Our customers are glaziers who fit heavy panes inside nearly finished buildings, where a crane can't go and a crew can't carry. We want a walk-behind, battery-driven vacuum lifting manipulator for glass panels.

1. It carries 600 kg with the panel 0.6 m ahead of the front wheels, 300 kg at 1.0 m, 230 kg at 1.4 m and 120 kg at 2.2 m.
2. It sets panels upright, and small ones overhead at 3.9 m. The panel must tilt through 160°, swing 80° to each side and turn a full circle in its own plane.
3. The last 80 mm sideways is done under power, without driving.
4. Without a panel it passes a 900 mm doorway. It weighs at most 1,300 kg, and whatever comes off for transport is at most 35 kg a piece.
5. One person walks with it at 4 km/h on smooth, dusty indoor floors. It stays upright with 600 kg raised and swung sideways on a 4° cross fall.
6. Nothing may drip on finished floors.
7. One charge does 20 panels. It recharges overnight from a 230 V socket.
8. No single failure of vacuum or power may drop a panel. What still holds must have a factor of 2 against slipping.
9. It warns of overload before it can tip, and blocks the moves that make it worse.
10. The gripping points adjust to the panel by hand, without tools.
11. We'll build 80 a year, for at most €20,000 each in parts and labour. We are steel fabricators; there is no money for moulds or casting patterns, and two people do the assembly.

## Design

**What the panel asks of the machine**

1. **Load cases.** 600 kg is 5.9 kN. With the boom level and drawn in, the cup faces stand 0.913 m ahead of the front axle, which is 0.69 m ahead of the tyres. The lift pivot is 2.16 m behind the panel, so the panel's moment there is 12.7 kN·m. Boom and head add about 2.3 kN·m, which makes 15.

**Staying on three wheels**

2. **Ballast behind, no legs in front.** Legs under the panel would save ballast, but they would have to reach 0.9 m ahead and would stand where the panel is set down. I hang 20 steel plates on both sides of the column and of a short beam behind it instead, about 505 kg. I estimate 700 kg on the rear wheel without a panel. Tipping then takes 700 × 1.365 / 0.913 = 1,050 kg, or 1.7 times the load. Without the plates it would tip at about 350 kg.

3. **Folding stabilisers.** A fixed track wide enough for a swung panel wouldn't pass the door. Two cranked arms span 2.1 m when out and fold back along the machine. Their rollers ride 11 mm above the floor and touch only when it leans. I allow 4.7 kN on one roller, an estimate still to be tested. The stabiliser tubes then see about 290 MPa. S355 would leave a factor of only 1.2 to yield, so they are of S460: 460 / 290 = 1.6.

4. **Drive.** A 250 mm hub-motor wheel under the tiller steers and drives. At 2% rolling resistance, 1,700 kg needs 330 N, or 42 N·m; the wheel gives 85.

5. **Side shift at the axle.** A shift at the head would add weight where it tips most. The chassis slides 50 mm each way on a 50 mm chromed axle in bronze bushes. At a friction of 0.15, 1,400 kg needs 2.1 kN; the screw actuator gives 6.

**Reaching out and up**

6. **Two telescope stages, one powered.** A single 1.8 m actuator would be longer, closed, than the 1.4 m outer boom. The first stage has 900 mm under power. The second has 900 mm by hand, pinned every 450 mm; the cost aim rules out a second drive. The tubes are 120, 100 and 80 mm square in S355, and slide on acetal pads and steel rollers. At its front roller the inner tube carries about 5.6 kN·m on 38 cm³, or 150 MPa.

7. **Telescope force.** At 50°, 600 kg and the moving booms pull back with 5.7 kN. Pad friction may bring this to 11 kN. The actuator gives 16.

8. **Electric lift.** Hydraulics could drip. Two 20 kN screw actuators stand beside the boom, each with a load brake and its own pins, so one holds while the other is serviced. A controller keeps them in step.
   - Level: 40 kN × 0.56 m = 22.4 kN·m against 15.
   - At 50°: 40 × 0.33 = 13.2 against about 10. This is the tightest point; two gas springs help but aren't counted.

9. **Tilt by rocker and link.** An actuator straight on the 142 mm crank would have an arm of only 25 mm at 80° either way, or 0.6 kN·m from 25 kN. The rocker and link give 180° and these torques:
   - Cups square to the boom: 0.20 m, 5 kN·m; an upright panel asks 2.8.
   - Boom at 50°, panel upright: 0.15 m, 3.8 kN·m.
   - Folded right under the boom: 0.06 m, 1.5 kN·m, enough only for a panel that hangs nearly below the pin.

10. **Slew and rotation by hand.** Both are set without hurry, so sprung index pins replace two drives and save cost. With the head tilted and slewed square, the slew's index pin sees 2.16 kN·m / 0.074 m = 29 kN. At 20 mm diameter that is 92 MPa in shear. Drawn with the head tilted, this pin would let the panel swing round by itself, so with a panel on, a solenoid bolt must hold it in until the slew axis is upright, and tilt and lift must be blocked while it is out.

**Holding the glass**

11. **Six 320 mm cups in two circuits.** At the alarm's 0.65 bar, with an effective 0.066 m² and friction of 0.5, each cup holds 2.15 kN upright. Four cups would give a factor of 1.5; six give 2.2. One circuit of three gives only 1.1. A factor of 2 on one circuit would take twelve cups, too many for this frame.

12. **No electric part can vent a cup.** Each circuit has its own pump, check valve, tank and detented hand valve. The pumps are fed ahead of the stop contactor. A 9 V cell sounds the alarm if the supply fails.

13. **Cup frame.** Sleeves slide on square tubes. Clamping levers with dog points enter drilled holes, so a setting can't creep.

**Knowing when it is too much**

14. **The rear wheel does the weighing.** A 1.7 kN spring presses the steering spindle down. When the wheel grows light the spindle drops 3 mm and frees a switch, at about 700 kg drawn in. That sounds the alarm and blocks telescope out, lift and tilt. Level switches still pass the moves that shorten the reach, but lift up only if the overload came while the boom was being lowered.

**Power, cables and hoses**

15. Two 12 V 100 Ah batteries give 2.4 kWh. A full lift, telescope and tilt cycle, out and back at rated current, takes about 80 Wh, so 20 panels take 1.6 kWh, which leaves at most 0.8 for driving and the pumps. From empty, the 12 A charger needs 8.3 hours plus losses and the slow last part, about 11 in all. The boom's cables and hoses rise inside the column and loop across to it. An energy chain takes the tilt cable, the head switch's cable and both vacuum hoses to the nose.

**Making 80 a year without moulds**

- Plates, lugs, cheeks and ballast: laser-cut S355 and S235. Flat outlines need no tooling. Pin holes are reamed in line after welding.
- Column, booms, stabilisers and cup frame: sawn tube, drilled or milled; the stabilisers' is S460. Tubes that another tube slides in are bought without an inside weld bead.
- Bosses, hubs and boom rollers: turned S355; bush seats in weldments are finished after welding.
- Pivot pins: 42CrMo4, ground and hard chromed; the boom roller pins are hardened shaft steel.
- Covers: 2 mm DC01, cut and folded; the hood's nose is rolled and its sides are welded on. Its shoulders are flat facets, so no press tool is needed.
- Pads: laser-cut acetal with stainless shims; the tail pads are milled down round their pegs. Floor rollers: turned PA6.
- Strap, manifold and yoke bridge: 6061 aluminium, cut and drilled.
- Bought: actuators, gas springs, wheels, bearings, bushes, cups, valves, pumps and electrics. The control board is made to our layout.

**Order of assembly and service**

1. Weld, bore and coat the chassis; press in the bushes.
2. Slide in the axle; fit the shift drive, batteries, vacuum plant and wiring, then the covers.
3. Fit wheels, steering, tiller and overload switch, then stabilisers and ballast.
4. Pin the lift actuators and the empty gas springs at their feet; strap them.
5. Slide the booms together with pads, rollers and stops, and pin them to column and lift. Then charge the gas springs.
6. Fit the tilt linkage, fork and cup frame; lay chain and hoses; leak-test and proof-load.

The mouth pads are re-shimmed from the front; for the tail pads the stage must come out. The control leads unplug and the branch fuses' two feed leads unscrew, so that the rear cover lifts off. A gas spring is let down before a lift pin on its side is drawn.

**Check against the brief**

1. Reach: met in geometry, 0.69, 1.14, 1.59 and 2.49 m. Stability by proof load: to be tested.
2. Overhead: met, 1.175 + 3.513 sin 50° + 0.095 cos 50° + 0.45 = 4.38 m. Tilt 180°, slew 90° each way and a full turn: met.
3. Side shift: the stroke is met, 100 mm at the axle. But the chassis swings about its braked rear wheel: 80 mm at the panel, 2.28 m ahead of it, turn the panel by 2.0°, which the slew's 30° steps can't take out. How the rear wheel, steered square, can roll along with the shift must be worked out before release.
4. Door: met, 0.81 m with stabilisers folded and the cup frame swung alongside the boom. Mass: about 1,100 kg estimated, to be weighed. Heaviest ballast plate: met, 31 kg.
5. Speed: met, 4.9 km/h by the wheel's rating. With 600 kg on, the rear wheel carries about 300 kg and needs a grip of 330 / 2,900 = 0.11; driving and braking on dust are to be tested. Cross fall: to be tested.
6. No drips: there are no hydraulics; the seals of the gas springs and gears are to be tested.
7. Charge: 1.6 of 2.4 kWh calculated, to be tested; lead batteries give less than their rating at such currents. What driving and pumps take must be summed against that lower capacity; if it falls short, larger batteries must go in. Recharging: about 11 hours from empty by estimate, to be tested.
8. One failure: by calculation the panel stays up on dry glass, to be tested, but the factor of 2 is **missed** at 600 kg. One circuit gives 1.1, only to set the panel down; it gives 2 up to 330 kg. Eight cups in four circuits must replace the six: one failure then leaves six cups, 6 × 2.15 / 5.9 = 2.2 if a slip test on glass bears out the friction of 0.5, at the price of more pumps, tanks and valves and a heavier head.
9. Overload: forward, to be tested and set on each machine. Sideways tipping is **missed**: nothing senses it, and only the stabilisers guard against it, if the operator has swung them out. Switches at stabilisers and slew must sound the alarm, and block lift up, telescope out and side shift, when a panel is swung or raised above level with a stabiliser folded. With a panel on, the slew pin must also stay held in until both stabilisers are out. Whether the rear wheel warns in time of tipping over a roller is to be tested.
10. Adjustment by hand: met, every cup's sleeve has a clamping lever, and the outer cups have four settings along their arms.
11. Cost: not costed. Priced parts and labour must be set against the €20,000, and the assembly hours against two people and 80 machines a year. Hand slew, rotation and second stage, flat laser parts and bought drives serve it.

Weak spots, all still open:
- Cups face the ceiling only with the boom at 30° or more, so never below about 2.56 m. The buyer must say whether lower ceilings count; if so, the tilt must go past 60°.
- The second stage is unpinned only when level. Let go at −25° it would arrive with about 470 J, more than its buffer takes. Its lock pin must be held in unless the boom is level and empty, and lift blocked while the pin is out.
- The hoses must be unwound after half a turn, but nothing ends the turn there, and a hose could be pulled out. The rotor needs a stop half a turn either way.

To the buyer: the model that follows doesn't have five changes yet: the eight cups in four circuits, the switches and slew lock against sideways tipping, the solenoid bolt on the slew's index pin, the hold on the second stage's lock pin, and the rotor's stop. The room for more pumps, tanks and valves has to be worked out, and so have the places, cables and circuits of the switches and bolts. Each of the five guards people against a falling panel, a tipping machine or a runaway boom, so all five hold up the release, and so does the open question of how the rear wheel follows the side shift.

design.py (build123d, millimetres) builds the pieces and their assembly, and ends with product, the parts list, where each made piece names the folder of its shop programs. Part 1 of 6:

FILE: design.py
"""Glazing robot, 600 kg, indoor chassis with double telescope. x to its right, y forward, z up; the origin is under the front axle."""
from collections import defaultdict
from itertools import pairwise
from math import acos, asin, atan2, copysign, cos, degrees, dist, hypot, radians, sin, sqrt, tan

from build123d import *


# ---- Pose
STEER, LIFT, TELESCOPE, SLEW = -53, 6.5, 220, 30
TILT = -LIFT

# ---- Fits and threads
RUN, SLIP, END_PLAY, BUSH_GRIP = 0.05, 0.3, 1, 0.05  # off a running shaft; round a welded-in part; along a pin; on a pressed bush
PITCH = {3: 0.5, 4: 0.7, 5: 0.8, 6: 1, 8: 1.25, 10: 1.5, 12: 1.75, 16: 2}
CLEAR = {3: 3.4, 4: 4.5, 5: 5.5, 6: 6.6, 8: 9, 10: 11, 12: 13.5, 16: 17.5}
G14, G14_PITCH = 13.157, 1.337  # vacuum ports: ISO 228 G1/4
BIG_PIN, TAIL_PIN, PIN, SPINDLE = 35, 25, 20, 40  # quenched and tempered bar
PIN_SCREW, PIN_WASHER = 10, {BIG_PIN: 5, PIN: 2.5}  # each screw in a tapped hole is set with medium thread lock
SEAT = {BIG_PIN: 41, PIN: 24, SPINDLE: 44}  # H7 seats of the plain bushes
BUSH_L, TIP_BUSH_L, SHORT_BUSH_L, BUSH_FLANGE = 40, 30, 20, 2
NEEDLE_SEAT, NEEDLE_L = 26, 20  # ISO 3245 size HK2020, in each roller of the booms
OVERRUN = 4  # an actuator's end switch opens so far ahead of the hard stop

# ---- Tub
FLOOR_Z, FLOOR_T, SIDE_X, SIDE_T, WALL_T = 128, 8, 180, 10, 8
DECK_Z, TUB_X = FLOOR_Z + FLOOR_T, SIDE_X + SIDE_T
SEAM_Z, SIDE_TOP, TUB_REAR, TUB_FRONT, BUMPER_TOP = 275, 320, -865, 220, 285
TAPER_Y, TAPER_DECK_T = -1070, 6
FOOT_Y, FOOT_Z, FOOT_BAY, FOOT_R, BULKHEAD_TOP = -565, 265, 44, 26, 300  # the lift's foot pin lies low enough for a closed actuator
BULKHEAD_Y = (FOOT_Y - FOOT_BAY, FOOT_Y + FOOT_BAY + WALL_T)
LUG_T, LUG_X, EAR_T = 10, (84, 126), 6
LANE_X, LANE_Z, LANE_NOTCH, WINDOW_Z, WINDOW = 166, 213, (60, 84, 10), 215, (170, 80, 25)  # cable ways beside the batteries and to the column
MEMBER_T, MEMBER_NOTCH_Z, MEMBER_NOTCH = 12, 228, (60, 48, 10)  # the cross member's cable way lies between the stabiliser's two lugs
BUMPER_HOLES = [(s * 160, z) for s in (1, -1) for z in (205, 235)]

# ---- Covers
SKIN, BEND_R, COVER_Z, COVER_SCREW_Z = 2, 3, 400, 298
REAR_COVER_SCREWS, FRONT_COVER_SCREWS = (-830, -630), (-450, -150, 150)
HOOD = [(-515, 363), (-450, 370), (-270, 488), (-10, 488), (130, 440), (226, 350), (226, BUMPER_TOP + 2)]
HOOD_X, HOOD_NOSE_R, SHOULDER = 163, 90, [(-255, 462), (-20, 462)]
GUARD_R, GUARD_T, GUARD_W, GUARD_SPAN, GUARD_LEAN, GUARD_BOLT_R, GUARD_BOLTS = 245, 3, 158, 50, 8, 222, (-33, 0, 33)

# ---- Front axle; the chassis slides on it for the side shift
AXLE_Z, AXLE_D, AXLE_SEAT, AXLE_BOSS_D, AXLE_BOSS_L, SHIFT = 225, 50, 58, 76, 60, 50
AXLE_PLAY = 0.2  # the loaded axle bows, and stays free in its bushes
FLAT_Z, SHIFT_ARM_T, SHIFT_Y, SHIFT_EYE_X, SHIFT_FOOT_X, SHIFT_EYE_W = 18, 12, -95, 105, -160, 23
SHIFT_ARM_X, SHIFT_ARM_SCREWS = TUB_X - AXLE_BOSS_L - SHIFT - OVERRUN, (-45, 45)
FLAT_X = SHIFT_ARM_X + SLIP / 2
TYRE_W, TYRE_X, RIM_D, RIM_T, WHEEL_PCD = 125, 318, 203, 5, 104  # 5.00-8 tyre on an 8 inch rim
BEARING_D, BEARING_BORE, BEARING_W, BEARING_X, BEARING_GRIP = 62, 35, 14, (262, 326), 0.03  # ISO 15 size 6007, in an N7 seat
HUB_D, HUB_X, HUB_FLANGE_D, HUB_FLANGE_T = 76, (258, 344), 132, 14
AXLE_END = BEARING_X[1] + BEARING_W - 0.5

# ---- Column, rear beam and ballast
PIVOT_Y, PIVOT_Z, LEAN = -1250, 1175, 13.5
COLUMN_W, COLUMN_D, COLUMN_WALL, COLUMN_TOP, PIVOT_BOSS_D = 120, 160, 6, 45, 60
LOOM_OUT, LOOM_IN, TILLER_PORT, MOTOR_PORT, SENSOR_PORT, CHARGER_PORT = (40, -195), -995, -460, -900, -210, -610
LOOM_HOLE, INLET_HOLE, BIG_GLAND, GLAND, GROMMET_WALL = 35, 70, 32, 16, 2  # each cable hole has a grommet or a gland
CHARGER_AT, CHARGER_PITCH, MAINS_PLUG_AT, STOP_BUTTON_AT = -468, 190, -680, -290
BUTTON_D, BUTTON_HOLE, CONTACT_L = 22, 22.5, 42  # IEC 60947-5-1 size D22
HATCH_AT, HATCH_SCREW_AT, HAND_HOLE = -310, (54, 62), 100  # for the stop button's contacts and for drawing in the cables
BEAM_REAR, BEAM_Z, BEAM_TOP, BEAM_SIDE_T, BEAM_END_T, RING_Z, RING_PITCH = -1560, 470, 670, 5, 10, 635, 64
PEGS, PEG_D, PEG_L = [(-1480, 572), (-1130, 572)], 30, 610
BALLAST_T, INNER_PLATES, OUTER_PLATES, BALLAST_Z, BALLAST_NOTCH_Z = 20, 7, 3, 320, 440
BALLAST_X = COLUMN_W / 2 + BEAM_SIDE_T
COLLAR_X, COLLAR_D, COLLAR_W = BALLAST_X + (INNER_PLATES + OUTER_PLATES) * BALLAST_T, 45, 16  # DIN 705 A30
SENSOR_Z, SENSOR_T, SENSOR_SET, SENSOR_THREAD, SENSOR_NUT_H = 830, 8, 3, 16, 8  # the switch is set between two nuts
SENSOR_RIB_X, SENSOR_RIB_T, SENSOR_RIB_H, SENSOR_SCREW_Y = 30, 12, 35, 18

# ---- Steering
STEER_Y, STEER_RANGE, DISC_D, DISC_Z, DISC_T = -1365, 90, 380, 310, 20
THRUST_Z, THRUST_D, THRUST_H, THRUST_RECESS = 402, 60, 13, 4  # ISO 104 size 51108
SLEEVE_D, SLEEVE_TOP, FLOAT = 70, 690, 3  # on overload the spindle drops by FLOAT and frees the overload switch; no joint
# The overload spring presses the spindle down with 1.7 kN, so that it drops at 700 kg drawn in, and at 1.1 to 1.4 times the rated load further out, while the rear wheel still carries 230 kg
LOAD_SPRING_D, LOAD_WIRE, LOAD_PRELOAD, SPIGOT_D, SPIGOT_H, SPRING_WASHER_D = 44, 6.5, 25, 30, 20, 47
SLEEVE_Z = THRUST_Z + THRUST_H - THRUST_RECESS
TILLER_Z, TILLER_HUB_D, TILLER_HUB_H, TILLER_T, SPINDLE_TOP = SLEEVE_TOP + FLOAT, 56, 70, 5, 765
TILLER_BOLT_Z, GRIP_Z, GRIP_BOLTS = 728, 1080, (-342, -370)
POST_D, POST_R, STOP_Z, STOP_T = 30, 62, 425, 10
DRIVE_R, DRIVE_W, LEG_X, LEG_T, MOTOR_PCD = 125, 80, -65, 20, 130
HOLDER_W, HOLDER_D, HOLDER_L, HOLDER_WALL, HOLDER_LEAN, HOLDER_MOUTH, HOLDER_FLOOR_Z = 70, 45, 170, 2, 6, 25, 12
THROTTLE_X, THROTTLE_AT, BELLY_Z, GRIP_DROOP = 57, (-555, -32), -36, 14
MOTOR_LEAD, MOTOR_CLIP_AT, CLIP_T, CLIP_ARM = 20, (0, 50), 1.5, 11  # the wheel's cable is held near the steering axis

# ---- Stabilisers
HINGE_X, HINGE_Y, HINGE_Z, DROOP, FOLD = 245, -335, 215, 14, 84
ARM, ARM_TAIL, ARM_L, TIP_L, ARM_CAP_T = 50, 36, 575, 176, 8
ARM_WALL, ARM_CORNER = 6, 10
HINGE_PIN, HINGE_SEAT, HINGE_BUSH_L = 25, 28, 25  # ISO 3547 wrapped bushes in an H7 seat
HINGE_BOSS_D, HINGE_GAP, HINGE_LUG_T, HINGE_LUG_R, HINGE_STOP_D, NOTCH_R = 36, 30.5, 12, 55, 12, 44
LATCH_X, LATCH_Z, LATCH_T, LATCH_LIFT, LATCH_EAR_T, LATCH_PLAY = 95, 44, 10, 22, 8, 0.5
LATCH_SPRING_X, LATCH_SPRING_L, LATCH_SPRING_D, LATCH_WIRE = 128, 32, 14, 1.2
ROLLER_D, ROLLER_W, ROLLER_GAP, STUB_COLLAR_D = 130, 50, 4, 32
ROLLER_HUB_D, ROLLER_RIM_D, ROLLER_RECESS = 46, 96, 8

# ---- Booms, in the boom's frame: y along it from the pivot, both stages drawn in
LIFT_RANGE, STROKE, BOOM_Z = (-25, 50), 900, 160
OUTER, MIDDLE, INNER, BOOM_WALL, INNER_WALL, INNER_CORNER = 120, 100, 80, 5, 6, 10  # bought with the seam's inside bead taken off
BOOM_TAIL, OUTER_MOUTH, MIDDLE_MOUTH, INNER_TAIL, INNER_END = -290, 1105, 1310, -150, 1405
MIDDLE_TAIL = BOOM_TAIL + OVERRUN
PACKING_T, CHEEK_T, CHEEK_R, EYE_AT, TAIL_FRAME_T, TAIL_COVER_T = 8, 12, 83, (277, 313), 6, 3
PACKING_Y = (-45, 415)
CHEEK_X = OUTER / 2 + PACKING_T
# Wear pads; each shim is picked from 0 to 2 thick to suit the tubes, for 0.5 of play a side
PAD_L, PAD_W, PAD_T, SHIM_T, PAD_INSET, PAD_HOLES = 56, 64, 3.5, 1, 4, (21, 17)
PAD_PEG, PAD_PEG_GRIP, PAD_PEG_LEAD, TAIL_PAD_H, PAD_SCREW_L, PAD_SCREW_GAP = 10, 0.1, 0.5, 10, 10, 0.6  # only plastic holds a pad, so that it can wear right down
LOCK_Y, LOCK_STEP, LOCK_PIN = MIDDLE_MOUTH - PAD_INSET - PAD_L / 2, 450, 16
STOP_SCREW, STOP_SCREW_L, STOP_SCREW_GAP, STOP_BLOCK, STOP_BLOCK_Y = 12, 10, 1, (50, 20, 3), -208  # the middle boom's outer stop
RUNNER_D, RUNNER_W, FRONT_RUNNER_Y, TAIL_RUNNER_Y, RUNNER_NOTCH = 52, 60, 1280, -178, (62, 60, 10)  # the inner boom rides on two rollers
TIE_ROD, TIE_ROD_L, TIE_Z, ANCHOR_Y, BUFFER_D, BUFFER_L = 10, 1065, 143, -216, 50, 50  # the inner boom's outer stop
MOUTH_COLLAR_L, MOUTH_COLLAR_T = 85, 8
YOKE_Y, YOKE_Z, YOKE_BAY, YOKE_T, YOKE_LUG_X, KEEPER_T, KEEPER_PITCH = 535, 260, 30, 15, (*LUG_X, 181), 4, 21
YOKE_TOP, YOKE_LOOM_X, BRIDGE_T, BRIDGE_HOLES = 296, 50, 12, [(s * 42, 286) for s in (1, -1)]
MOUTH_ROLLER_D, MOUTH_ROLLER_W, MOUTH_ROLLER_Y, BLOCK_W, BLOCK_H, BLOCK_Y, BLOCK_BOLTS = 44, 95, 1128, 96, 30, (1025, 1100), (1038, 1086)
SCREW_Z, SCREW_FOOT_Y, SCREW_EYE_Y, ROD_LUG_X, SADDLE_Y = 252, -42, 1120, 13, 1000  # telescope actuator
CHAIN_X, CHAIN_W, CHAIN_H, CHAIN_LOW, CHAIN_HIGH, CHAIN_BEND_Y, CHAIN_START, CHAIN_END, CHAIN_FOOT_L = -69, 44, 30, 195, 375, 1495, 700, 540, 40
CHAIN_FLOOR, CHAIN_HOLES = 4, [(s * 12, 0) for s in (1, -1)]
TRAY_T, TRAY_X, TRAY_Z = 3, -116, CHAIN_LOW - CHAIN_H / 2
OUTER_TRAY_SCREWS, MIDDLE_TRAY_SCREWS, HOOD_TRAY_SCREWS, TRAY_SCREW_Z = (780, 960), (1160, 1220), (660, 860), 145
SKID_X, SKID_Y, SKID_Z, SKID_RAMP = (-110, -70), (850, 1450), TRAY_Z - 2 * TRAY_T, (45, 28)  # the middle tray's skid passes under the outer tray
SKID_NOTCH_Y, SKID_NOTCH = 1105, (42, 64, 6)  # a clamping lever of the fully slewed frame passes here
MANIFOLD_Y, MANIFOLD_L, MANIFOLD_W, MANIFOLD_H, PORT_X, MANIFOLD_SCREW_X, PASSAGE, PASSAGE_Z = -230, 70, 100, 35, 22, 42, 11.8, 15
GAUGE_Y, VALVE_Y, VALVE_W, VALVE_L, VALVE_INLET, VALVE_ELBOW_L = -18, 15, 30, 55, 45, 30
LEVER_AT, LEVER_L, LEVER_THROW, KNOB_D = 30, 45, 30, 24
LAMP_Z, LAMP_PITCH = 232, 84
LEVEL_SWITCH, LEVEL_PITCH, BOOM_LEVEL_AT, HEAD_LEVEL_AT = (26, 44, 20), 28, (345, 70), (45, -8)  # inside the right cheek and the head's bracket

# ---- Actuators
BARREL, ROD_D, EYE_W, ROD_EYE_W, EYE_WALL = 44, 28, 30, 25, 8
NECK, GEAR_H, BARREL_THREAD, BARREL_THREAD_L = 40, 45, 36, 20  # the barrel is screwed to the gear housing and to its cap
BARREL_Z, CAP_L, MOTOR_L, GROOVE = NECK + GEAR_H, 12, 185, (6, 1.5)
ROD_END = BARREL_Z + BARREL_THREAD_L  # drawn in, each rod stops above its gear housing
LIFT_MOTOR, SCREW_MOTOR, TILT_MOTOR, LIFT_MOTOR_Z, LAY_SHAFT_D = (104, 76), (90, 70), (76, 62), 130, 28
LIFT_X, GAS_X, GAS_D, GAS_ROD_D, GAS_EYE_W = 110, 170, 36, 20, 16
LIFT_BARREL_L, SCREW_BARREL_L, TILT_BARREL_L, GAS_FOOT, GAS_L, GAS_THREAD = 880, 1125, 720, 110, 850, 10
STRAP_Z, STRAP_T, STRAP_H, STRAP_BOLTS = 700, 20, 32, (-142, -76, 76, 142)

# ---- Nose and tilt linkage
NOSE_T, NOSE_FLOOR_Z, TILT_RANGE = 10, 305, (-120, 60)
TIP, ROCKER_AT, TILT_FOOT, CRANK = (1713, 95), (1493, 119), (576, 434), (75, 120)
TIP_BOSS_D = 55
ROCKER_L, ROCKER_TOP, LINK_L, BAR_T, BAR_X, LINK_X, LINK_BOSS_D = 362, 422, 370, 10, 22, 10, 36
HOSE_CLIPS = [(660, 350), (980, 345), (1230, 340), (1480, 240)]
HOSE_CLIP_HOLES = [(y, z - 22) for y, z in HOSE_CLIPS]

# ---- Head and cup frame, in the fork's frame
SLEW_Y, SLEW_RANGE, SLEW_BARREL_D, FORK_Z, FORK_T = 100, 90, 70, 55, 15
UPPER_WAIST, LOWER_WAIST, WAIST_R = 84, 48, 25  # the fully slewed fork passes the nose plates at both ends of the tilt
INDEX_R, INDEX_STEP, SECTOR_R, SECTOR_T, SECTOR_BACK = 74, 30, 96, 12, 28  # the slew's index holds 600 kg with the head slewed and tilted square, 29 kN
FACE_Y, FACE_D, FACE_T, THRUST_T, ROTOR_T, ROTOR_INDEX_R, ROTOR_HOLES = 100, 220, 15, 2, 10, 92, 24
SLEW_INDEX, SLEW_THREAD, ROTOR_INDEX, ROTOR_THREAD, INDEX_PLAY, PLUNGER_H, PLUNGER_LIFT = 20, 30, 12, 20, 0.5, 32, 14
DOWEL, DOWEL_R = 4, 13  # a dowel keeps the rotor's washer from undoing its bolt
ROTOR_Y = FACE_Y + FACE_T + THRUST_T
# Socket, sleeves, bars and arms are sized tube to EN 10305-5, the outer ones bought with the seam's inside bead taken off: of 2 of play, 0.5 is left at worst
ROTOR_HEAD_D, ROTOR_HUB_D, ROTOR_HUB_L, SOCKET, SOCKET_L, SLEEVE_WALL, SLEEVE_CORNER = 60, 54, 85, 70, 320, 4, 7
BEAM_Y = ROTOR_Y + ROTOR_T + SOCKET / 2
BAR, BAR_WALL, BAR_START, BAR_END, BAR_BOLT_X, BAR_LEVER_X = 60, 4, 30, 800, 60, 138
SLEEVE_PLAY = (SOCKET - BAR) / 2 - SLEEVE_WALL
BAR_STOP_X, ARM_STOP_Z = 772, 474  # bolts that keep the sleeves on; each has a spacer inside the tube
CROSS, CROSS_WALL, CROSS_L, CROSS_X, CUP_Z, INNER_CUP_X, SLEEVE_L = 50, 3, 1000, 720, 422, 300, 80
CROSS_Y = BEAM_Y + SOCKET / 2 + CROSS / 2
DOG_D, DOG_HOLE, BAR_SETTINGS, ARM_SETTINGS = 5.5, 6, 4, 4  # each clamping lever's dog point enters a hole in the tube
WELD_NUT_H, WELD_NUT_PILOT, SHOULDER_HOLE = 5.6, 10.5, 10.5  # DIN 929 M8; ISO 7379 size 10
GUIDE_D, GUIDE_Y, GUIDE_L, CUP_FACE_Y, CUP_TRAVEL, CUP_SEAT, CUP_D, CUP_PORT_R = 32, 155, 110, 350, 12, 42, 320, 62
CUP_NECK = CUP_FACE_Y - GUIDE_Y - GUIDE_L - CUP_TRAVEL
CUP_SPRING_L, CUP_WIRE, STEM_THREAD, STEM_THREAD_L = CUP_NECK + CUP_TRAVEL - CUP_SEAT, 3, 16, 24
SPLITTER_X, SPLITTER_PITCH, SPLITTER_H = 105, 36, 21

# ---- Under the covers
LIFT_LEAD, LIFT_CLIP_X, LIFT_CLIP_Y = 9, 62, FOOT_Y + 20  # each lift cable is clamped to the floor where its loop begins
BATTERY, BATTERY_PLAY, HOLD_DOWN_T, TERMINAL = (306, 169, 211), 0.3, 5, (125, 55, 14)
BATTERY_Y, HOLD_DOWN_PITCH = (-725, (BULKHEAD_Y[1] + HINGE_Y - MEMBER_T / 2) / 2), (190, 212)  # the front one stands between bulkhead and cross member, and its rods outside them
BATTERY_TOP, HOLD_DOWN_X, HOLD_DOWN_ROD_L, BATTERY_STOP = DECK_Z + BATTERY[2], 45, 230, (12, 100)
UNIT_FOOT_T, PLANT_X, TANK_Y, PUMP_Y, PLANT_PITCH, TANK_H, TANK_PORT_R = 3, 85, -255, -170, 116, 112, 24
CONTROLLER_AT, CONTACTOR_AT, FUSE_AT, CONTROLLER_PITCH, SMALL_PITCH = (-80, 130), (85, 95), (85, 170), 140, 80
FUSE_STUDS = [(22, 0), (-22, 10), (-22, -10)]  # in, drive rail, vacuum rail
BOX, BOX_Y, BOX_WALL, LID_H, BOX_SLOT, ISOLATOR_AT = (260, 170, 70), -780, 3, 20, (-35, -56, 130, 28), (45, -667)
BOX_SCREWS = [(a * 119, b * 40) for a in (1, -1) for b in (1, -1)]
LID_SCREWS = [(a * 121, b * 76) for a in (1, -1) for b in (1, -1)]
PANEL_T, BOARD, BOARD_AT, BOARD_SPACER, REMOTE_PORT = 4, (144, 104, 1.6), (-38, 14), 5, (-14, 44)
TERMINALS = {"supply": -55, "vacuum B": -39, "vacuum A": -21, "watch": -4, "overload": 9, "lamps": 23, "stop": 39, "contactor": 52}  # keyed plugs along the board's rear edge
REMOTE_PLUG, DRIVER_PLUG, LEVEL_PLUG = (52, 16), (64, 16), (52, -22)
BOARD_POSTS = [(-4, -35), (58, -10)]  # beside the plugs
BOARD_HOLES = [*[(a * 67, b * 47) for a in (1, -1) for b in (1, -1)], *BOARD_POSTS]
DRIVER, DRIVER_AT, DRIVER_PITCH = (52, 24, 40), [(75, y) for y in (3, 29, 55)], 62
BRANCH_BOX, BRANCH_AT, BRANCH_STUDS, BRANCH_WAYS = (52, 50, 20), (75, -42), [(-14, -18), (14, -10)], (-20, -10, 0, 10, 20)

LOW, HIGH = (Align.CENTER, Align.CENTER, Align.MIN), (Align.CENTER, Align.CENTER, Align.MAX)
X, Y, Z = Vector(1, 0, 0), Vector(0, 1, 0), Vector(0, 0, 1)


# ================================================================ Drawing helpers
def polar(r, angle, centre=(0, 0)):
    return centre[0] + r * cos(radians(angle)), centre[1] + r * sin(radians(angle))


def turned(point, angle, origin=(0, 0)):
    return polar(hypot(*point), degrees(atan2(point[1], point[0])) + angle, origin)


def heading(a, b):
    return degrees(atan2(b[1] - a[1], b[0] - a[0]))


def trace(corners, closed):
    """Lines through corners (x, y) or (x, y, radius), rounded where a radius is given."""
    points, runs = [Vector(c[0], c[1]) for c in corners], []
    for k, (corner, here) in enumerate(zip(corners, points)):
        if len(corner) < 3:
            runs.append((here, None, here))
            continue
        come, go = (here - points[k - 1]).normalized(), (points[(k + 1) % len(points)] - here).normalized()
        back = corner[2] * tan(acos(come.dot(go)) / 2)
        runs.append((here - come * back, come, here + go * back))
    return linked(runs, closed)


def linked(runs, closed=True):
    edges = []
    for k, (start, way, end) in enumerate(runs):
        if way is not None:
            edges.append(Edge.make_tangent_arc(start, way, end))
        after = runs[(k + 1) % len(runs)][0]
        if (closed or k + 1 < len(runs)) and (after - end).length > 1e-6:
            edges.append(Edge.make_line(end, after))
    return Wire(edges)


def outline(*corners):
    face = Face(trace(corners, True))
    return face if face.normal_at().Z > 0 else -face


def mirror_outline(*half):
    """An outline that is symmetric about Y, from its right half."""
    return outline(*half, *[(-c[0], *c[1:]) for c in reversed(half) if c[0]])


def belt(*discs):
    """The outline of a belt laid anticlockwise round discs (x, y, radius); a negative radius is a hollow, 0 a corner."""
    lines = []
    for a, b in zip(discs, discs[1:] + discs[:1]):
        angle = radians(heading(a, b)) + asin((a[2] - b[2]) / dist(a[:2], b[:2]))
        out = Vector(sin(angle), -cos(angle))
        lines.append((Vector(a[:2]) + out * a[2], Vector(cos(angle), sin(angle)), Vector(b[:2]) + out * b[2]))
    return Face(linked([(lines[k - 1][2], lines[k - 1][1] if disc[2] else None, lines[k][0]) for k, disc in enumerate(discs)]))


def strip(t, *corners):
    """The section of bent sheet: one face runs through the corners, the metal lies to its left. Radii are inside radii."""
    near, far = [], []
    for k, corner in enumerate(corners):
        come = heading(*corners[max(k - 1, 0):][:2])
        turn = (heading(*corners[min(k, len(corners) - 2):][:2]) - come + 180) % 360 - 180
        other = polar(t / cos(radians(turn / 2)), come + turn / 2 + 90, corner)
        near.append((*corner[:2], *[r + t * (turn > 0) for r in corner[2:]]))
        far.append((*other, *[r + t * (turn < 0) for r in corner[2:]]))
    return outline(*near, *reversed(far))


def holes(d, *at):
    with Locations(*at):
        Circle(d / 2, mode=Mode.SUBTRACT)


def drill(d, depth, *at):
    """Holes that run from each place against its z."""
    with Locations(*at):
        Cylinder(d / 2, depth, align=HIGH, mode=Mode.SUBTRACT)


def pointed(d, depth, *at):
    """Blind holes, with the drill's point."""
    half = Plane.XZ * outline((0, 0), (d / 2, 0), (d / 2, -depth), (0, -depth - d / 2 * tan(radians(31))))
    with Locations(*at):
        add(Solid.revolve(half, 360, Axis.Z), mode=Mode.SUBTRACT)


def tapped(d, depth, *at):
    """Blind threads: the tap drill goes three pitches further and leaves its point."""
    core, bottom = (d - PITCH[d]) / 2, depth + 3 * PITCH[d]
    half = Plane.XZ * outline((0, 0), (d / 2, 0), (d / 2, -depth), (core, -depth), (core, -bottom), (0, -bottom - core * tan(radians(31))))
    with Locations(*at):
        add(Solid.revolve(half, 360, Axis.Z), mode=Mode.SUBTRACT)


def lathe(*half, mode=Mode.ADD):
    """Revolves a half section (radius, z) about Z."""
    revolve(Plane.XZ * outline(*half), Axis.Z, mode=mode)


def tube_section(w, h, wall, r=None):
    r = r or 2 * wall
    with BuildSketch() as section:
        RectangleRounded(w, h, r)
        RectangleRounded(w - 2 * wall, h - 2 * wall, r - wall, mode=Mode.SUBTRACT)
    return section.sketch


def mitre(z, angle):
    """The plane of a saw cut through z that rises by angle toward +Y."""
    return Plane((0, 0, z), X, (0, -sin(radians(angle)), cos(radians(angle))))


# ================================================================ Places
def axis(origin, way):
    return Plane(origin, X if abs(Vector(way).X) < 0.5 else Y, way).location


def side(x, y=0, z=0):
    """A flat piece drawn in (y, z), its thickness toward +x."""
    return axis((x, y, z), X)


def across(y, x=0, z=0):
    """A flat piece drawn in (x, z), its thickness toward -y."""
    return axis((x, y, z), -Y)


def along(y=0, x=0, z=0):
    """A tube whose length runs toward +y, its own Y up."""
    return Plane((x, y, z), -X, Y).location


def flip(v):
    return Vector(-v.X, v.Y, v.Z)


def pair(place, t):
    """A flat piece of thickness t on the right, and the same piece turned over on the left."""
    p = Plane(place)
    return [place, Plane(flip(p.origin + p.z_dir * t), flip(p.x_dir), -flip(p.z_dir)).location]


def twins(*places):
    """Round pieces on the right, each followed by its twin on the left."""
    return [q for p in map(Plane, places) for q in (p.location, Plane(flip(p.origin), flip(p.x_dir), flip(p.z_dir)).location)]


def within(frame, places):
    return [frame.inverse() * p for p in places]


def ends(place, length, gap=0):
    """The two end faces of a pin that is centred on place, looking outward."""
    return [place * Rot(turn, 0, 0) * Pos(0, 0, length / 2 + gap) for turn in (0, 180)]


def behind(places, grip):
    """Nuts for the screws at these places."""
    return [p * Pos(0, 0, -grip) * Rot(180, 0, 0) for p in places]


def column_y(z, offset=0):
    """Where the column's middle, or a face at that offset from it, stands at height z."""
    return PIVOT_Y + (PIVOT_Z - z) * tan(radians(LEAN)) + offset / cos(radians(LEAN))


def round_boom(size, y, spots=((0, 0),), faces=(0, 90, 180, 270)):
    """Places on the faces of a square boom, top first; spots are (across, along) from y."""
    return [Pos(0, y, BOOM_Z) * Rot(0, turn, 0) * Pos(a, b, size / 2) for turn in faces for a, b in spots]


def lift_length(lift):
    return dist((FOOT_Y, FOOT_Z), turned((YOKE_Y, YOKE_Z), lift, (PIVOT_Y, PIVOT_Z)))


def linkage(tilt):
    """The crank pin, the link's pin on the rocker and the actuator's pin on the rocker, at this tilt."""
    crank = turned(CRANK, tilt, TIP)
    span = dist(ROCKER_AT, crank)
    angle = heading(ROCKER_AT, crank) + degrees(acos((ROCKER_L**2 + span**2 - LINK_L**2) / (2 * ROCKER_L * span)))
    return crank, polar(ROCKER_L, angle, ROCKER_AT), polar(ROCKER_TOP, angle, ROCKER_AT)


def tilt_length(tilt):
    return dist(TILT_FOOT, linkage(tilt)[2])


def aimed(a, b, turn=0):
    """A frame at (y, z) = a whose y points at b; with turn=-90, whose z does."""
    return Pos(0, *a) * Rot(heading(a, b) + turn, 0, 0)


COLUMN = Pos(0, PIVOT_Y, PIVOT_Z) * Rot(LEAN, 0, 0)
COLUMN_L = (PIVOT_Z - DECK_Z) / cos(radians(LEAN))
BOOM_TUBE = along(z=BOOM_Z)
CRANK_PIN, LINK_PIN, ROD_PIN = linkage(TILT)
CRANKED = Pos(ARM_L, 0, 0) * Rot(0, -DROOP, 0)  # the stabiliser's tip, level when it is out
HOLDER = Pos(0, -335, 1110) * Rot(-HOLDER_LEAN, 0, 0)
BOX_AT = Pos(0, BOX_Y, COVER_Z + SKIN)
PANEL_AT = BOX_AT * Pos(0, 0, BOX_WALL + PANEL_T)
SHIFT_Z = AXLE_Z + FLAT_Z + SHIFT_ARM_T
COLLAR_UNDER = BOOM_Z - OUTER / 2 - MOUTH_COLLAR_T
MOUTH_ROLLER_Z = BOOM_Z - MIDDLE / 2 - MOUTH_ROLLER_D / 2
BLOCK_Z = COLLAR_UNDER - BLOCK_H / 2
FRONT_RUNNER, TAIL_RUNNER = (FRONT_RUNNER_Y, BOOM_Z - INNER / 2 - RUNNER_D / 2), (TAIL_RUNNER_Y, BOOM_Z + MIDDLE / 2 - BOOM_WALL - RUNNER_D / 2)
RUNNER_EAR_X, TAIL_EAR_R = RUNNER_NOTCH[0] / 2, 18
SPRING_Z = SPINDLE_TOP + THRUST_T
LOAD_SPRING_L, SWITCH_Z = SENSOR_Z - SPRING_Z, SENSOR_Z + SENSOR_T + SENSOR_NUT_H + SENSOR_SET
CHAIN_MID = CHAIN_X - CHAIN_W / 2

TAPER_WAY = Vector(SIDE_X - COLUMN_W / 2, TUB_REAR - TAPER_Y)  # its square end leaves a V for the weld to the side plate
TAPER_WALL = Plane((COLUMN_W / 2, TAPER_Y, DECK_Z), TAPER_WAY, TAPER_WAY.cross(Z)).location


def on_hood(k, run):
    """The point of the hood's flat k that lies run along y from its start, or from its end if run is negative."""
    (y0, z0), (y1, z1) = HOOD[k], HOOD[k + 1]
    y = (y0 if run > 0 else y1) + run
    return y, z0 + (z1 - z0) * (y - y0) / (y1 - y0)


FACETS = [[(TUB_X, *on_hood(1, BEND_R)), (TUB_X, *SHOULDER[0]), (HOOD_X, *on_hood(1, -BEND_R))],
          [(TUB_X, *SHOULDER[0]), (TUB_X, *SHOULDER[1]), (HOOD_X, *HOOD[3]), (HOOD_X, *HOOD[2])],
          [(TUB_X, *SHOULDER[1]), (TUB_X, *on_hood(3, -BEND_R)), (HOOD_X, *on_hood(3, BEND_R))]]


def facet_plane(k):
    a, b, c = map(Vector, FACETS[k][:3])
    return Plane(a, b - a, (b - a).cross(c - a))


def feet(centre, pitch):
    return [(centre[0] + s * pitch / 2, centre[1]) for s in (1, -1)]


PLANT = [(s * PLANT_X, y) for y in (TANK_Y, PUMP_Y) for s in (1, -1)]
UNIT_SCREWS = [*[p for at in PLANT for p in feet(at, PLANT_PITCH)], *feet(CONTROLLER_AT, CONTROLLER_PITCH), *feet(CONTACTOR_AT, SMALL_PITCH), *feet(FUSE_AT, SMALL_PITCH),
               *feet((0, LIFT_CLIP_Y - LIFT_LEAD / 2 - CLIP_ARM), 2 * LIFT_CLIP_X)]
HOLD_DOWN_HOLES = [[(HOLD_DOWN_X, s * pitch / 2) for s in (1, -1)] for pitch in HOLD_DOWN_PITCH]
FRAME_RODS, FLOOR_RODS = ([(x, y + off) for x, off in spots] for y, spots in zip(BATTERY_Y, HOLD_DOWN_HOLES))
WHEEL_BOLTS = [polar(WHEEL_PCD / 2, 90 * k) for k in range(4)]
MOTOR_BOLTS = [polar(MOTOR_PCD / 2, 45 + 90 * k) for k in range(4)]
GUARD_HOLES = [polar(GUARD_BOLT_R, 90 + a) for a in GUARD_BOLTS]
PAD_PEGS = [(a * PAD_HOLES[0], b * PAD_HOLES[1]) for a in (1, -1) for b in (1, -1)]
TAIL_COVER_HOLES = [(s * 40, 0) for s in (1, -1)]
OUTER_PAD_Y, MIDDLE_TAIL_Y, INNER_TAIL_Y = OUTER_MOUTH - PAD_INSET - PAD_L / 2, MIDDLE_TAIL + PAD_INSET + PAD_L / 2, INNER_TAIL + PAD_INSET + PAD_L / 2
MOUTH_PAD_FACES, INNER_PAD_FACES = (0, 90, 270), (90, 180, 270)  # a roller stands for the fourth pad
OUTER_PAD_SCREWS = round_boom(MIDDLE + 2 * (PAD_SCREW_GAP + PAD_SCREW_L), OUTER_PAD_Y, PAD_PEGS, MOUTH_PAD_FACES)
MIDDLE_PAD_SCREWS = round_boom(INNER + 2 * (PAD_SCREW_GAP + PAD_SCREW_L), LOCK_Y, PAD_PEGS, MOUTH_PAD_FACES)
STOP_FACES = (0, 180)
OUTER_STOPS = round_boom(MIDDLE + 2 * (STOP_SCREW_GAP + STOP_SCREW_L), STOP_BLOCK_Y + STOP_BLOCK[1] / 2 + STROKE + OVERRUN + STOP_SCREW / 2, feet((0, 0), 30), STOP_FACES)
SADDLE_SCREWS = [Pos(s * 40, SADDLE_Y, BOOM_Z + OUTER / 2 + TRAY_T) for s in (1, -1)]
MANIFOLD_SCREWS = [Pos(s * MANIFOLD_SCREW_X, MANIFOLD_Y, BOOM_Z + OUTER / 2 + MANIFOLD_H) for s in (1, -1)]
OUTER_TRAY_AT = [axis((-OUTER / 2 - TRAY_T, y, TRAY_SCREW_Z), -X) for y in OUTER_TRAY_SCREWS]
MIDDLE_TRAY_AT = [axis((-MIDDLE / 2 - TRAY_T, y, TRAY_SCREW_Z), -X) for y in MIDDLE_TRAY_SCREWS]
HOOD_TRAY_Z = 345
HOOD_TRAY_AT = [axis((-INNER / 2 - NOSE_T - TRAY_T, y, HOOD_TRAY_Z), -X) for y in HOOD_TRAY_SCREWS]
CHAIN_FOOT = axis((CHAIN_MID, CHAIN_START + CHAIN_FOOT_L / 2, TRAY_Z - TRAY_T), -Z)
CHAIN_HEAD = Pos(CHAIN_MID, CHAIN_END + CHAIN_FOOT_L / 2, CHAIN_HIGH + CHAIN_H / 2 + TRAY_T)
LAMP_HOLES = [(EYE_AT[0] + s * LAMP_PITCH / 2, LAMP_Z) for s in (1, -1)]
BOOM_LEVEL_HOLES, HEAD_LEVEL_HOLES = ([(y, z + s * LEVEL_PITCH / 2) for s in (1, -1)] for y, z in (BOOM_LEVEL_AT, HEAD_LEVEL_AT))
LOOM_PORTS, INLET_PORT = twins(side(COLUMN_W / 2, *LOOM_OUT)), along(COLUMN_D / 2, z=LOOM_IN)
MOTOR_GLAND = across(-COLUMN_D / 2, z=MOTOR_PORT)
COLUMN_GLANDS = [along(COLUMN_D / 2, z=CHARGER_PORT), *[across(-COLUMN_D / 2, z=z) for z in (SENSOR_PORT, TILLER_PORT)]]
CHARGER_SCREWS = [along(COLUMN_D / 2 + UNIT_FOOT_T, z=CHARGER_AT + s * CHARGER_PITCH / 2) for s in (1, -1)]
HATCH, BUTTON, PLUG_PARK = side(COLUMN_W / 2, 0, HATCH_AT), along(COLUMN_D / 2, z=STOP_BUTTON_AT), along(COLUMN_D / 2, z=MAINS_PLUG_AT)
HATCH_HOLES = [(a * HATCH_SCREW_AT[0], b * HATCH_SCREW_AT[1]) for a in (1, -1) for b in (1, -1)]
SHELF_HOLES = [(a * (SENSOR_RIB_X + SENSOR_RIB_T / 2), STEER_Y + b * SENSOR_SCREW_Y) for a in (1, -1) for b in (1, -1)]
HINGE_STOP = ((ARM + HINGE_STOP_D) / 2 * tan(radians(FOLD / 2)), (ARM + HINGE_STOP_D) / 2)


# ================================================================ Turned families
def ring(outside, bore, length, edge=0.5):
    """A turned sleeve from z = 0, every edge broken."""
    with BuildPart() as part:
        with BuildSketch():
            Circle(outside / 2)
            holes(bore, (0, 0))
        extrude(amount=length)
        if edge:
            chamfer(part.edges().filter_by(GeomType.CIRCLE), edge)
    return part.part


def rod(d, length, edge=1):
    """A bar centred on the origin, with a lead-in at each end."""
    with BuildPart() as part:
        Cylinder(d / 2, length)
        chamfer(part.edges().filter_by(GeomType.CIRCLE), edge)
    return part.part


def pin(d, grip, tapped_ends=2):
    """A ground pivot pin, tapped for the screws of its end washers or keeper."""
    with BuildPart() as part:
        add(rod(d - RUN, grip + END_PLAY))
        tapped(PIN_SCREW, 2 * PIN_SCREW, *ends(Pos(), grip + END_PLAY)[:tapped_ends])
    return part.part


def disc(d, bore, t):
    with BuildPart() as part:
        with BuildSketch():
            Circle(d / 2)
            holes(bore, (0, 0))
        extrude(amount=t)
    return part.part


PIN_GRIP = {"boom": 2 * (CHEEK_X + CHEEK_T), "yoke": YOKE_LUG_X[2] + LUG_T - YOKE_LUG_X[0] - END_PLAY,
            "nose": INNER + 2 * NOSE_T, "link": 2 * (BAR_X + BAR_T), "slew": 2 * (FORK_Z + FORK_T),
            "hinge": 2 * (HINGE_GAP + HINGE_LUG_T), "eye": 2 * (ROD_LUG_X + WALL_T), "roller": BLOCK_W + 2 * LUG_T, "runner": 2 * (RUNNER_EAR_X + WALL_T)}


def make_boom_pin():
    return pin(BIG_PIN, PIN_GRIP["boom"] - END_PLAY, 1)


def make_yoke_pin():
    return pin(PIN, PIN_GRIP["yoke"], 1)


def make_nose_pin():
    return pin(PIN, PIN_GRIP["nose"])


def make_tip_pin():
    return pin(BIG_PIN, PIN_GRIP["nose"])


def make_link_pin():
    return pin(PIN, PIN_GRIP["link"])


def make_slew_pin():
    return pin(BIG_PIN, PIN_GRIP["slew"])


def make_hinge_pin():
    return pin(HINGE_PIN, PIN_GRIP["hinge"])


def make_roller_pin():
    return pin(PIN, PIN_GRIP["roller"])


def make_extension_pin():
    return pin(PIN, PIN_GRIP["runner"])


def make_cheek_pin():
    return pin(TAIL_PIN, PIN_GRIP["boom"])


def make_tail_pin():
    return pin(TAIL_PIN, PIN_GRIP["nose"])


def make_eye_pin():
    with BuildPart() as part:
        add(rod(PIN - RUN, PIN_GRIP["eye"] + END_PLAY))
        drill(PIN_SCREW, 50, Pos(0, 0, 25))
    return part.part


CHEEK_SPACER_L, TAIL_SPACER_L, ROCKER_SPACER_L = ((w - END_PLAY) / 2 for w in (2 * CHEEK_X - EYE_W, INNER - EYE_W, 2 * BAR_X - ROD_EYE_W))


def make_cheek_spacer():
    return ring(35, TAIL_PIN + 0.5, CHEEK_SPACER_L)


def make_tail_spacer():
    return ring(35, TAIL_PIN + 0.5, TAIL_SPACER_L)


def make_rocker_spacer():
    return ring(28, PIN + 0.5, ROCKER_SPACER_L)


def make_end_washer():
    return disc(50, CLEAR[10], PIN_WASHER[BIG_PIN])


def keeper(r, pitch):
    """A flag that is screwed to a pin and to the plate beside it, so that the pin neither turns nor walks."""
    with BuildPart() as part:
        with BuildSketch():
            add(belt((0, 0, r), (pitch, 0, 9)))
            holes(CLEAR[10], (0, 0))
            holes(CLEAR[6], (pitch, 0))
        extrude(amount=KEEPER_T)
    return part.part


def make_boom_keeper():
    return keeper(24, 2 * KEEPER_PITCH)


def make_yoke_keeper():
    return keeper(15, KEEPER_PITCH)


# ================================================================ Tub
def make_floor():
    with BuildPart() as part:
        with BuildSketch():
            add(mirror_outline((COLUMN_W / 2 + 4, TAPER_Y - 20), (TUB_X, TUB_REAR - 5), (TUB_X, TUB_FRONT + SIDE_T)))
            holes(6, *UNIT_SCREWS, *FLOOR_RODS)
            holes(12, (0, column_y(DECK_Z)), (0, FOOT_Y), (0, TUB_REAR - 25))  # drains
        extrude(amount=FLOOR_T)
    return part.part


def make_side_plate():
    with BuildPart() as part:
        with BuildSketch():
            add(outline((TUB_REAR, DECK_Z), (TUB_FRONT, DECK_Z), (TUB_FRONT, SIDE_TOP, 10), (TUB_REAR, SIDE_TOP)))
            holes(AXLE_BOSS_D + SLIP, (0, AXLE_Z))
            holes(PIN, (FOOT_Y, FOOT_Z))
            holes(6, *[(y, COVER_SCREW_Z) for y in REAR_COVER_SCREWS + FRONT_COVER_SCREWS], (FOOT_Y, FOOT_Z - KEEPER_PITCH))
        extrude(amount=SIDE_T)
    return part.part


def make_front_plate():
    with BuildPart() as part:
        with BuildSketch():
            add(mirror_outline((TUB_X, DECK_Z), (TUB_X, BUMPER_TOP)))
            holes(6, *BUMPER_HOLES)
        extrude(amount=SIDE_T)
    return part.part


def make_rear_plate():
    with BuildPart() as part:
        with BuildSketch():
            add(mirror_outline((SIDE_X, DECK_Z), (SIDE_X, SIDE_TOP + 0.5), (TUB_X - 1, SIDE_TOP + 0.5), (TUB_X - 1, COVER_Z - 1, 5)))
            with Locations((0, WINDOW_Z)):
                RectangleRounded(*WINDOW, mode=Mode.SUBTRACT)
        extrude(amount=WALL_T)
    return part.part


def cross_wall(t, top, notch_z, notch):
    with BuildPart() as part:
        with BuildSketch():
            add(mirror_outline((SIDE_X, DECK_Z), (SIDE_X, top)))
            with Locations(*feet((0, notch_z), 2 * SIDE_X)):
                RectangleRounded(*notch, mode=Mode.SUBTRACT)
        extrude(amount=t)
    return part.part


def make_bulkhead():
    return cross_wall(WALL_T, BULKHEAD_TOP, LANE_Z, LANE_NOTCH)


def make_cross_member():  # it stands behind the stabilisers' lugs, and takes their push and pull
    return cross_wall(MEMBER_T, SIDE_TOP - 5, MEMBER_NOTCH_Z, MEMBER_NOTCH)


def make_foot_lug():
    with BuildPart() as part:
        with BuildSketch():
            add(belt((0, 0, FOOT_R), (-FOOT_BAY, 10, 0), (-FOOT_BAY, -72, 0), (FOOT_BAY, -72, 0), (FOOT_BAY, 10, 0)))
            holes(PIN, (0, 0))
        extrude(amount=LUG_T)
    return part.part


def make_taper_wall():
    with BuildPart() as part:
        with BuildSketch():
            Rectangle(TAPER_WAY.length, SEAM_Z - TAPER_DECK_T - DECK_Z, align=Align.MIN)
        extrude(amount=WALL_T)
    return part.part


def make_taper_deck():
    notch = column_y(SEAM_Z - TAPER_DECK_T, COLUMN_D / 2)
    with BuildPart() as part:
        with BuildSketch():
            add(mirror_outline((COLUMN_W / 2, notch), (COLUMN_W / 2, TAPER_Y), (COLUMN_W / 2 + 9, TAPER_Y), (TUB_X, TUB_REAR - 3), (TUB_X, TUB_REAR)))
        extrude(amount=TAPER_DECK_T)
    return part.part


def make_axle_boss():
    return ring(AXLE_BOSS_D, AXLE_SEAT, AXLE_BOSS_L, 1)


def make_shift_lug():
    with BuildPart() as part:
        with BuildSketch():
            add(belt((0, 0, 18), (-SIDE_X - SHIFT_FOOT_X, 30, 0), (-SIDE_X - SHIFT_FOOT_X, -30, 0)))
            holes(12, (0, 0))
        extrude(amount=SHIFT_ARM_T)
    return part.part


def make_bumper():
    with BuildPart() as part:
        with BuildSketch():
            add(mirror_outline((240, FLOOR_Z + 4, 5), (240, BUMPER_TOP, 5)))
            holes(CLEAR[6], *BUMPER_HOLES)
        extrude(amount=KEEPER_T)
    return part.part

# ================================================================ Column, rear beam and ballast
def make_column():
    with BuildPart() as part:
        extrude(Pos(0, 0, COLUMN_TOP) * tube_section(COLUMN_W, COLUMN_D, COLUMN_WALL), amount=-COLUMN_L - 100)
        split(bisect_by=mitre(-COLUMN_L, -LEAN), keep=Keep.TOP)
        drill(PIVOT_BOSS_D + SLIP, COLUMN_W, side(COLUMN_W / 2))
        drill(PEG_D + SLIP, COLUMN_W, COLUMN.inverse() * side(COLUMN_W / 2, *PEGS[1]))
        drill(LOOM_HOLE, 20, *LOOM_PORTS)
        drill(INLET_HOLE, 20, INLET_PORT)
        drill(GLAND, 20, *COLUMN_GLANDS)  # M16 x 1.5
        drill(BUTTON_HOLE, 20, BUTTON)
        drill(HAND_HOLE, 20, HATCH)
        drill(BIG_GLAND, 20, MOTOR_GLAND)  # M32 x 1.5
        drill(5, 20, *CHARGER_SCREWS, PLUG_PARK, *[HATCH * Pos(*p) for p in HATCH_HOLES])
    return part.part


def make_hatch():
    with BuildPart() as part:
        with BuildSketch():
            RectangleRounded(2 * HATCH_SCREW_AT[0] + 20, 2 * HATCH_SCREW_AT[1] + 20, 8)
            holes(CLEAR[5], *HATCH_HOLES)
        extrude(amount=SKIN)
    return part.part


def make_column_cap():
    with BuildPart() as part:
        with BuildSketch():
            RectangleRounded(COLUMN_W - COLUMN_WALL, COLUMN_D - COLUMN_WALL, 1.5 * COLUMN_WALL)
        extrude(amount=KEEPER_T)
    return part.part


PIVOT_BOSS_L = 2 * (CHEEK_X - BUSH_FLANGE) - END_PLAY


def make_pivot_boss():
    return ring(PIVOT_BOSS_D, SEAT[BIG_PIN], PIVOT_BOSS_L)


def make_beam_side():
    with BuildPart() as part:
        with BuildSketch():
            add(outline((BEAM_REAR, BEAM_Z), (column_y(BEAM_Z, 20), BEAM_Z), (column_y(BEAM_TOP, 20), BEAM_TOP), (BEAM_REAR, BEAM_TOP)))
            holes(PEG_D + SLIP, *PEGS)
        extrude(amount=BEAM_SIDE_T)
    return part.part


def beam_flange(top):
    with BuildPart() as part:
        with BuildSketch():
            add(mirror_outline((COLUMN_W / 2, BEAM_REAR), (COLUMN_W / 2, column_y(top, -COLUMN_D / 2))))
            holes(SLEEVE_D + SLIP, (0, STEER_Y))
        extrude(amount=WALL_T)
    return part.part


def make_beam_top():
    return beam_flange(BEAM_TOP)


def make_beam_bottom():
    return beam_flange(BEAM_Z + WALL_T)


def make_beam_end():
    with BuildPart() as part:
        with BuildSketch():
            add(mirror_outline((BALLAST_X, BEAM_Z, 3), (BALLAST_X, BEAM_TOP, 3)))
            holes(8, *feet((0, RING_Z), RING_PITCH))
        extrude(amount=BEAM_END_T)
    return part.part


def make_steering_sleeve():
    length, bore, recess = SLEEVE_TOP - SLEEVE_Z, SEAT[SPINDLE] / 2, THRUST_D / 2 + 0.1
    with BuildPart() as part:
        lathe((recess + 0.5, 0), (SLEEVE_D / 2 - 1, 0), (SLEEVE_D / 2, 1), (SLEEVE_D / 2, length - 1), (SLEEVE_D / 2 - 1, length), (bore + 0.5, length),
              (bore, length - 0.5), (bore, length - BUSH_L), (bore - 1, length - BUSH_L), (bore - 1, THRUST_RECESS + BUSH_L), (bore, THRUST_RECESS + BUSH_L),
              (bore, THRUST_RECESS + 0.5), (bore + 0.5, THRUST_RECESS), (recess, THRUST_RECESS), (recess, 0.5))
    return part.part


def make_steering_stop():
    with BuildPart() as part:
        with BuildSketch():
            Circle(POST_R + 16)
            split(bisect_by=Plane.XZ.offset(-POST_D / 2), keep=Keep.BOTTOM)
            Circle(POST_R - 16)
            holes(SLEEVE_D + SLIP, (0, 0))
        extrude(amount=STOP_T)
    return part.part


def make_sensor_shelf():
    """It goes on once the steering sleeve is bored and bushed; two longer screws first draw it down on the spring."""
    edge = SENSOR_RIB_X + SENSOR_RIB_T
    with BuildPart() as part:
        with BuildSketch():
            add(mirror_outline((edge, STEER_Y - 50, 10), (edge, column_y(SENSOR_Z, -COLUMN_D / 2) - 20, 3)))
            holes(SENSOR_THREAD + 0.5, (0, STEER_Y))
            holes(CLEAR[6], *SHELF_HOLES)
        extrude(amount=SENSOR_T)
    return part.part


def make_sensor_rib():
    under = SENSOR_Z - SENSOR_RIB_H
    with BuildPart() as part:
        with BuildSketch():
            add(outline((STEER_Y - 45, SENSOR_Z), (STEER_Y - 45, SENSOR_Z - 15), (STEER_Y - 25, under),
                        (column_y(under, -COLUMN_D / 2), under), (column_y(SENSOR_Z, -COLUMN_D / 2), SENSOR_Z)))
        extrude(amount=SENSOR_RIB_T)
        tapped(6, 20, *[along(SENSOR_Z, y, SENSOR_RIB_T / 2) for _, y in SHELF_HOLES[:2]])
    return part.part


def make_overload_spring():
    return ring(LOAD_SPRING_D, LOAD_SPRING_D - 2 * LOAD_WIRE, LOAD_SPRING_L, 0)


def make_peg():
    return rod(PEG_D, PEG_L, 2)


def ballast(*underside):
    with BuildPart() as part:
        with BuildSketch():
            add(outline((-955, BALLAST_Z, 20), (-1035, BEAM_TOP, 20), (BEAM_REAR - BEAM_END_T, BEAM_TOP, 20), *underside))
            holes(PEG_D + 1, *PEGS)
            with Locations((-1300, BEAM_TOP - 34)):
                SlotOverall(140, 26, mode=Mode.SUBTRACT)  # hand slot
        extrude(amount=BALLAST_T)
    return part.part


def make_inner_ballast():
    return ballast((BEAM_REAR - BEAM_END_T, BALLAST_NOTCH_Z, 12), (-1170, BALLAST_NOTCH_Z, 70), (-1135, BALLAST_Z, 12))


def make_outer_ballast():
    return ballast((BEAM_REAR - BEAM_END_T, BALLAST_Z, 12))


# ================================================================ Covers
def make_rear_cover():
    with BuildPart() as part:
        section = strip(SKIN, (-TUB_X, SEAM_Z), (-TUB_X, COVER_Z, BEND_R), (TUB_X, COVER_Z, BEND_R), (TUB_X, SEAM_Z))
        extrude(across(FOOT_Y - 20) * section, amount=FOOT_Y - 20 - TUB_REAR + SKIN, dir=-Y)
        extrude(Plane.YZ * outline((FOOT_Y, 330), (FOOT_Y, 420), (FOOT_Y - 80, 420), (FOOT_Y - 80, 390)), amount=200, both=True, mode=Mode.SUBTRACT)
        drill(CLEAR[6], 10, *twins(*[side(TUB_X + SKIN, y, COVER_SCREW_Z) for y in REAR_COVER_SCREWS]))
        drill(CLEAR[5], 10, *[BOX_AT * Pos(*p) for p in BOX_SCREWS])
        drill(20.5, 10, Pos(*ISOLATOR_AT, COVER_Z + SKIN))
        with BuildSketch(Plane(BOX_AT)):
            with Locations(BOX_SLOT[:2]):
                SlotOverall(*BOX_SLOT[2:])
        extrude(amount=-SKIN, mode=Mode.SUBTRACT)
    return part.part


def make_hood():
    with BuildPart() as part:
        section = strip(SKIN, HOOD[0], *[(*p, BEND_R) for p in HOOD[1:5]], (*HOOD[5], HOOD_NOSE_R), HOOD[6])
        extrude(Plane.YZ * section, amount=TUB_X, both=True)
        plan = mirror_outline((TUB_X + 5, -600), (TUB_X + 5, HOOD[1][0] + BEND_R), *[FACETS[k][i][:2] for k, i in ((0, 0), (0, 2), (2, 2), (2, 1))],
                              (TUB_X + 5, HOOD[4][0] - BEND_R), (TUB_X + 5, 300))
        extrude(plan, amount=600, mode=Mode.INTERSECT)
    return part.part


def make_hood_side():
    with BuildPart() as part:
        with BuildSketch():
            add(outline((FOOT_Y + 20, SEAM_Z), (HOOD[6][0], SEAM_Z), (*HOOD[5], HOOD_NOSE_R), HOOD[4], FACETS[2][1][1:], *SHOULDER[::-1],
                        FACETS[0][0][1:], HOOD[1], HOOD[0], (FOOT_Y + 20, 350)))
            holes(CLEAR[6], *[(y, COVER_SCREW_Z) for y in FRONT_COVER_SCREWS], *[turned(p, GUARD_LEAN, (0, AXLE_Z)) for p in GUARD_HOLES])
        extrude(amount=SKIN)
    return part.part


def facet(k):
    corners = [facet_plane(k).to_local_coords(Vector(p)) for p in FACETS[k]]
    with BuildPart() as part:
        extrude(outline(*[(p.X, p.Y, 0.6) for p in corners]), amount=SKIN)
    return part.part


def make_rear_facet():
    return facet(0)


def make_top_facet():
    return facet(1)


def make_front_facet():
    return facet(2)
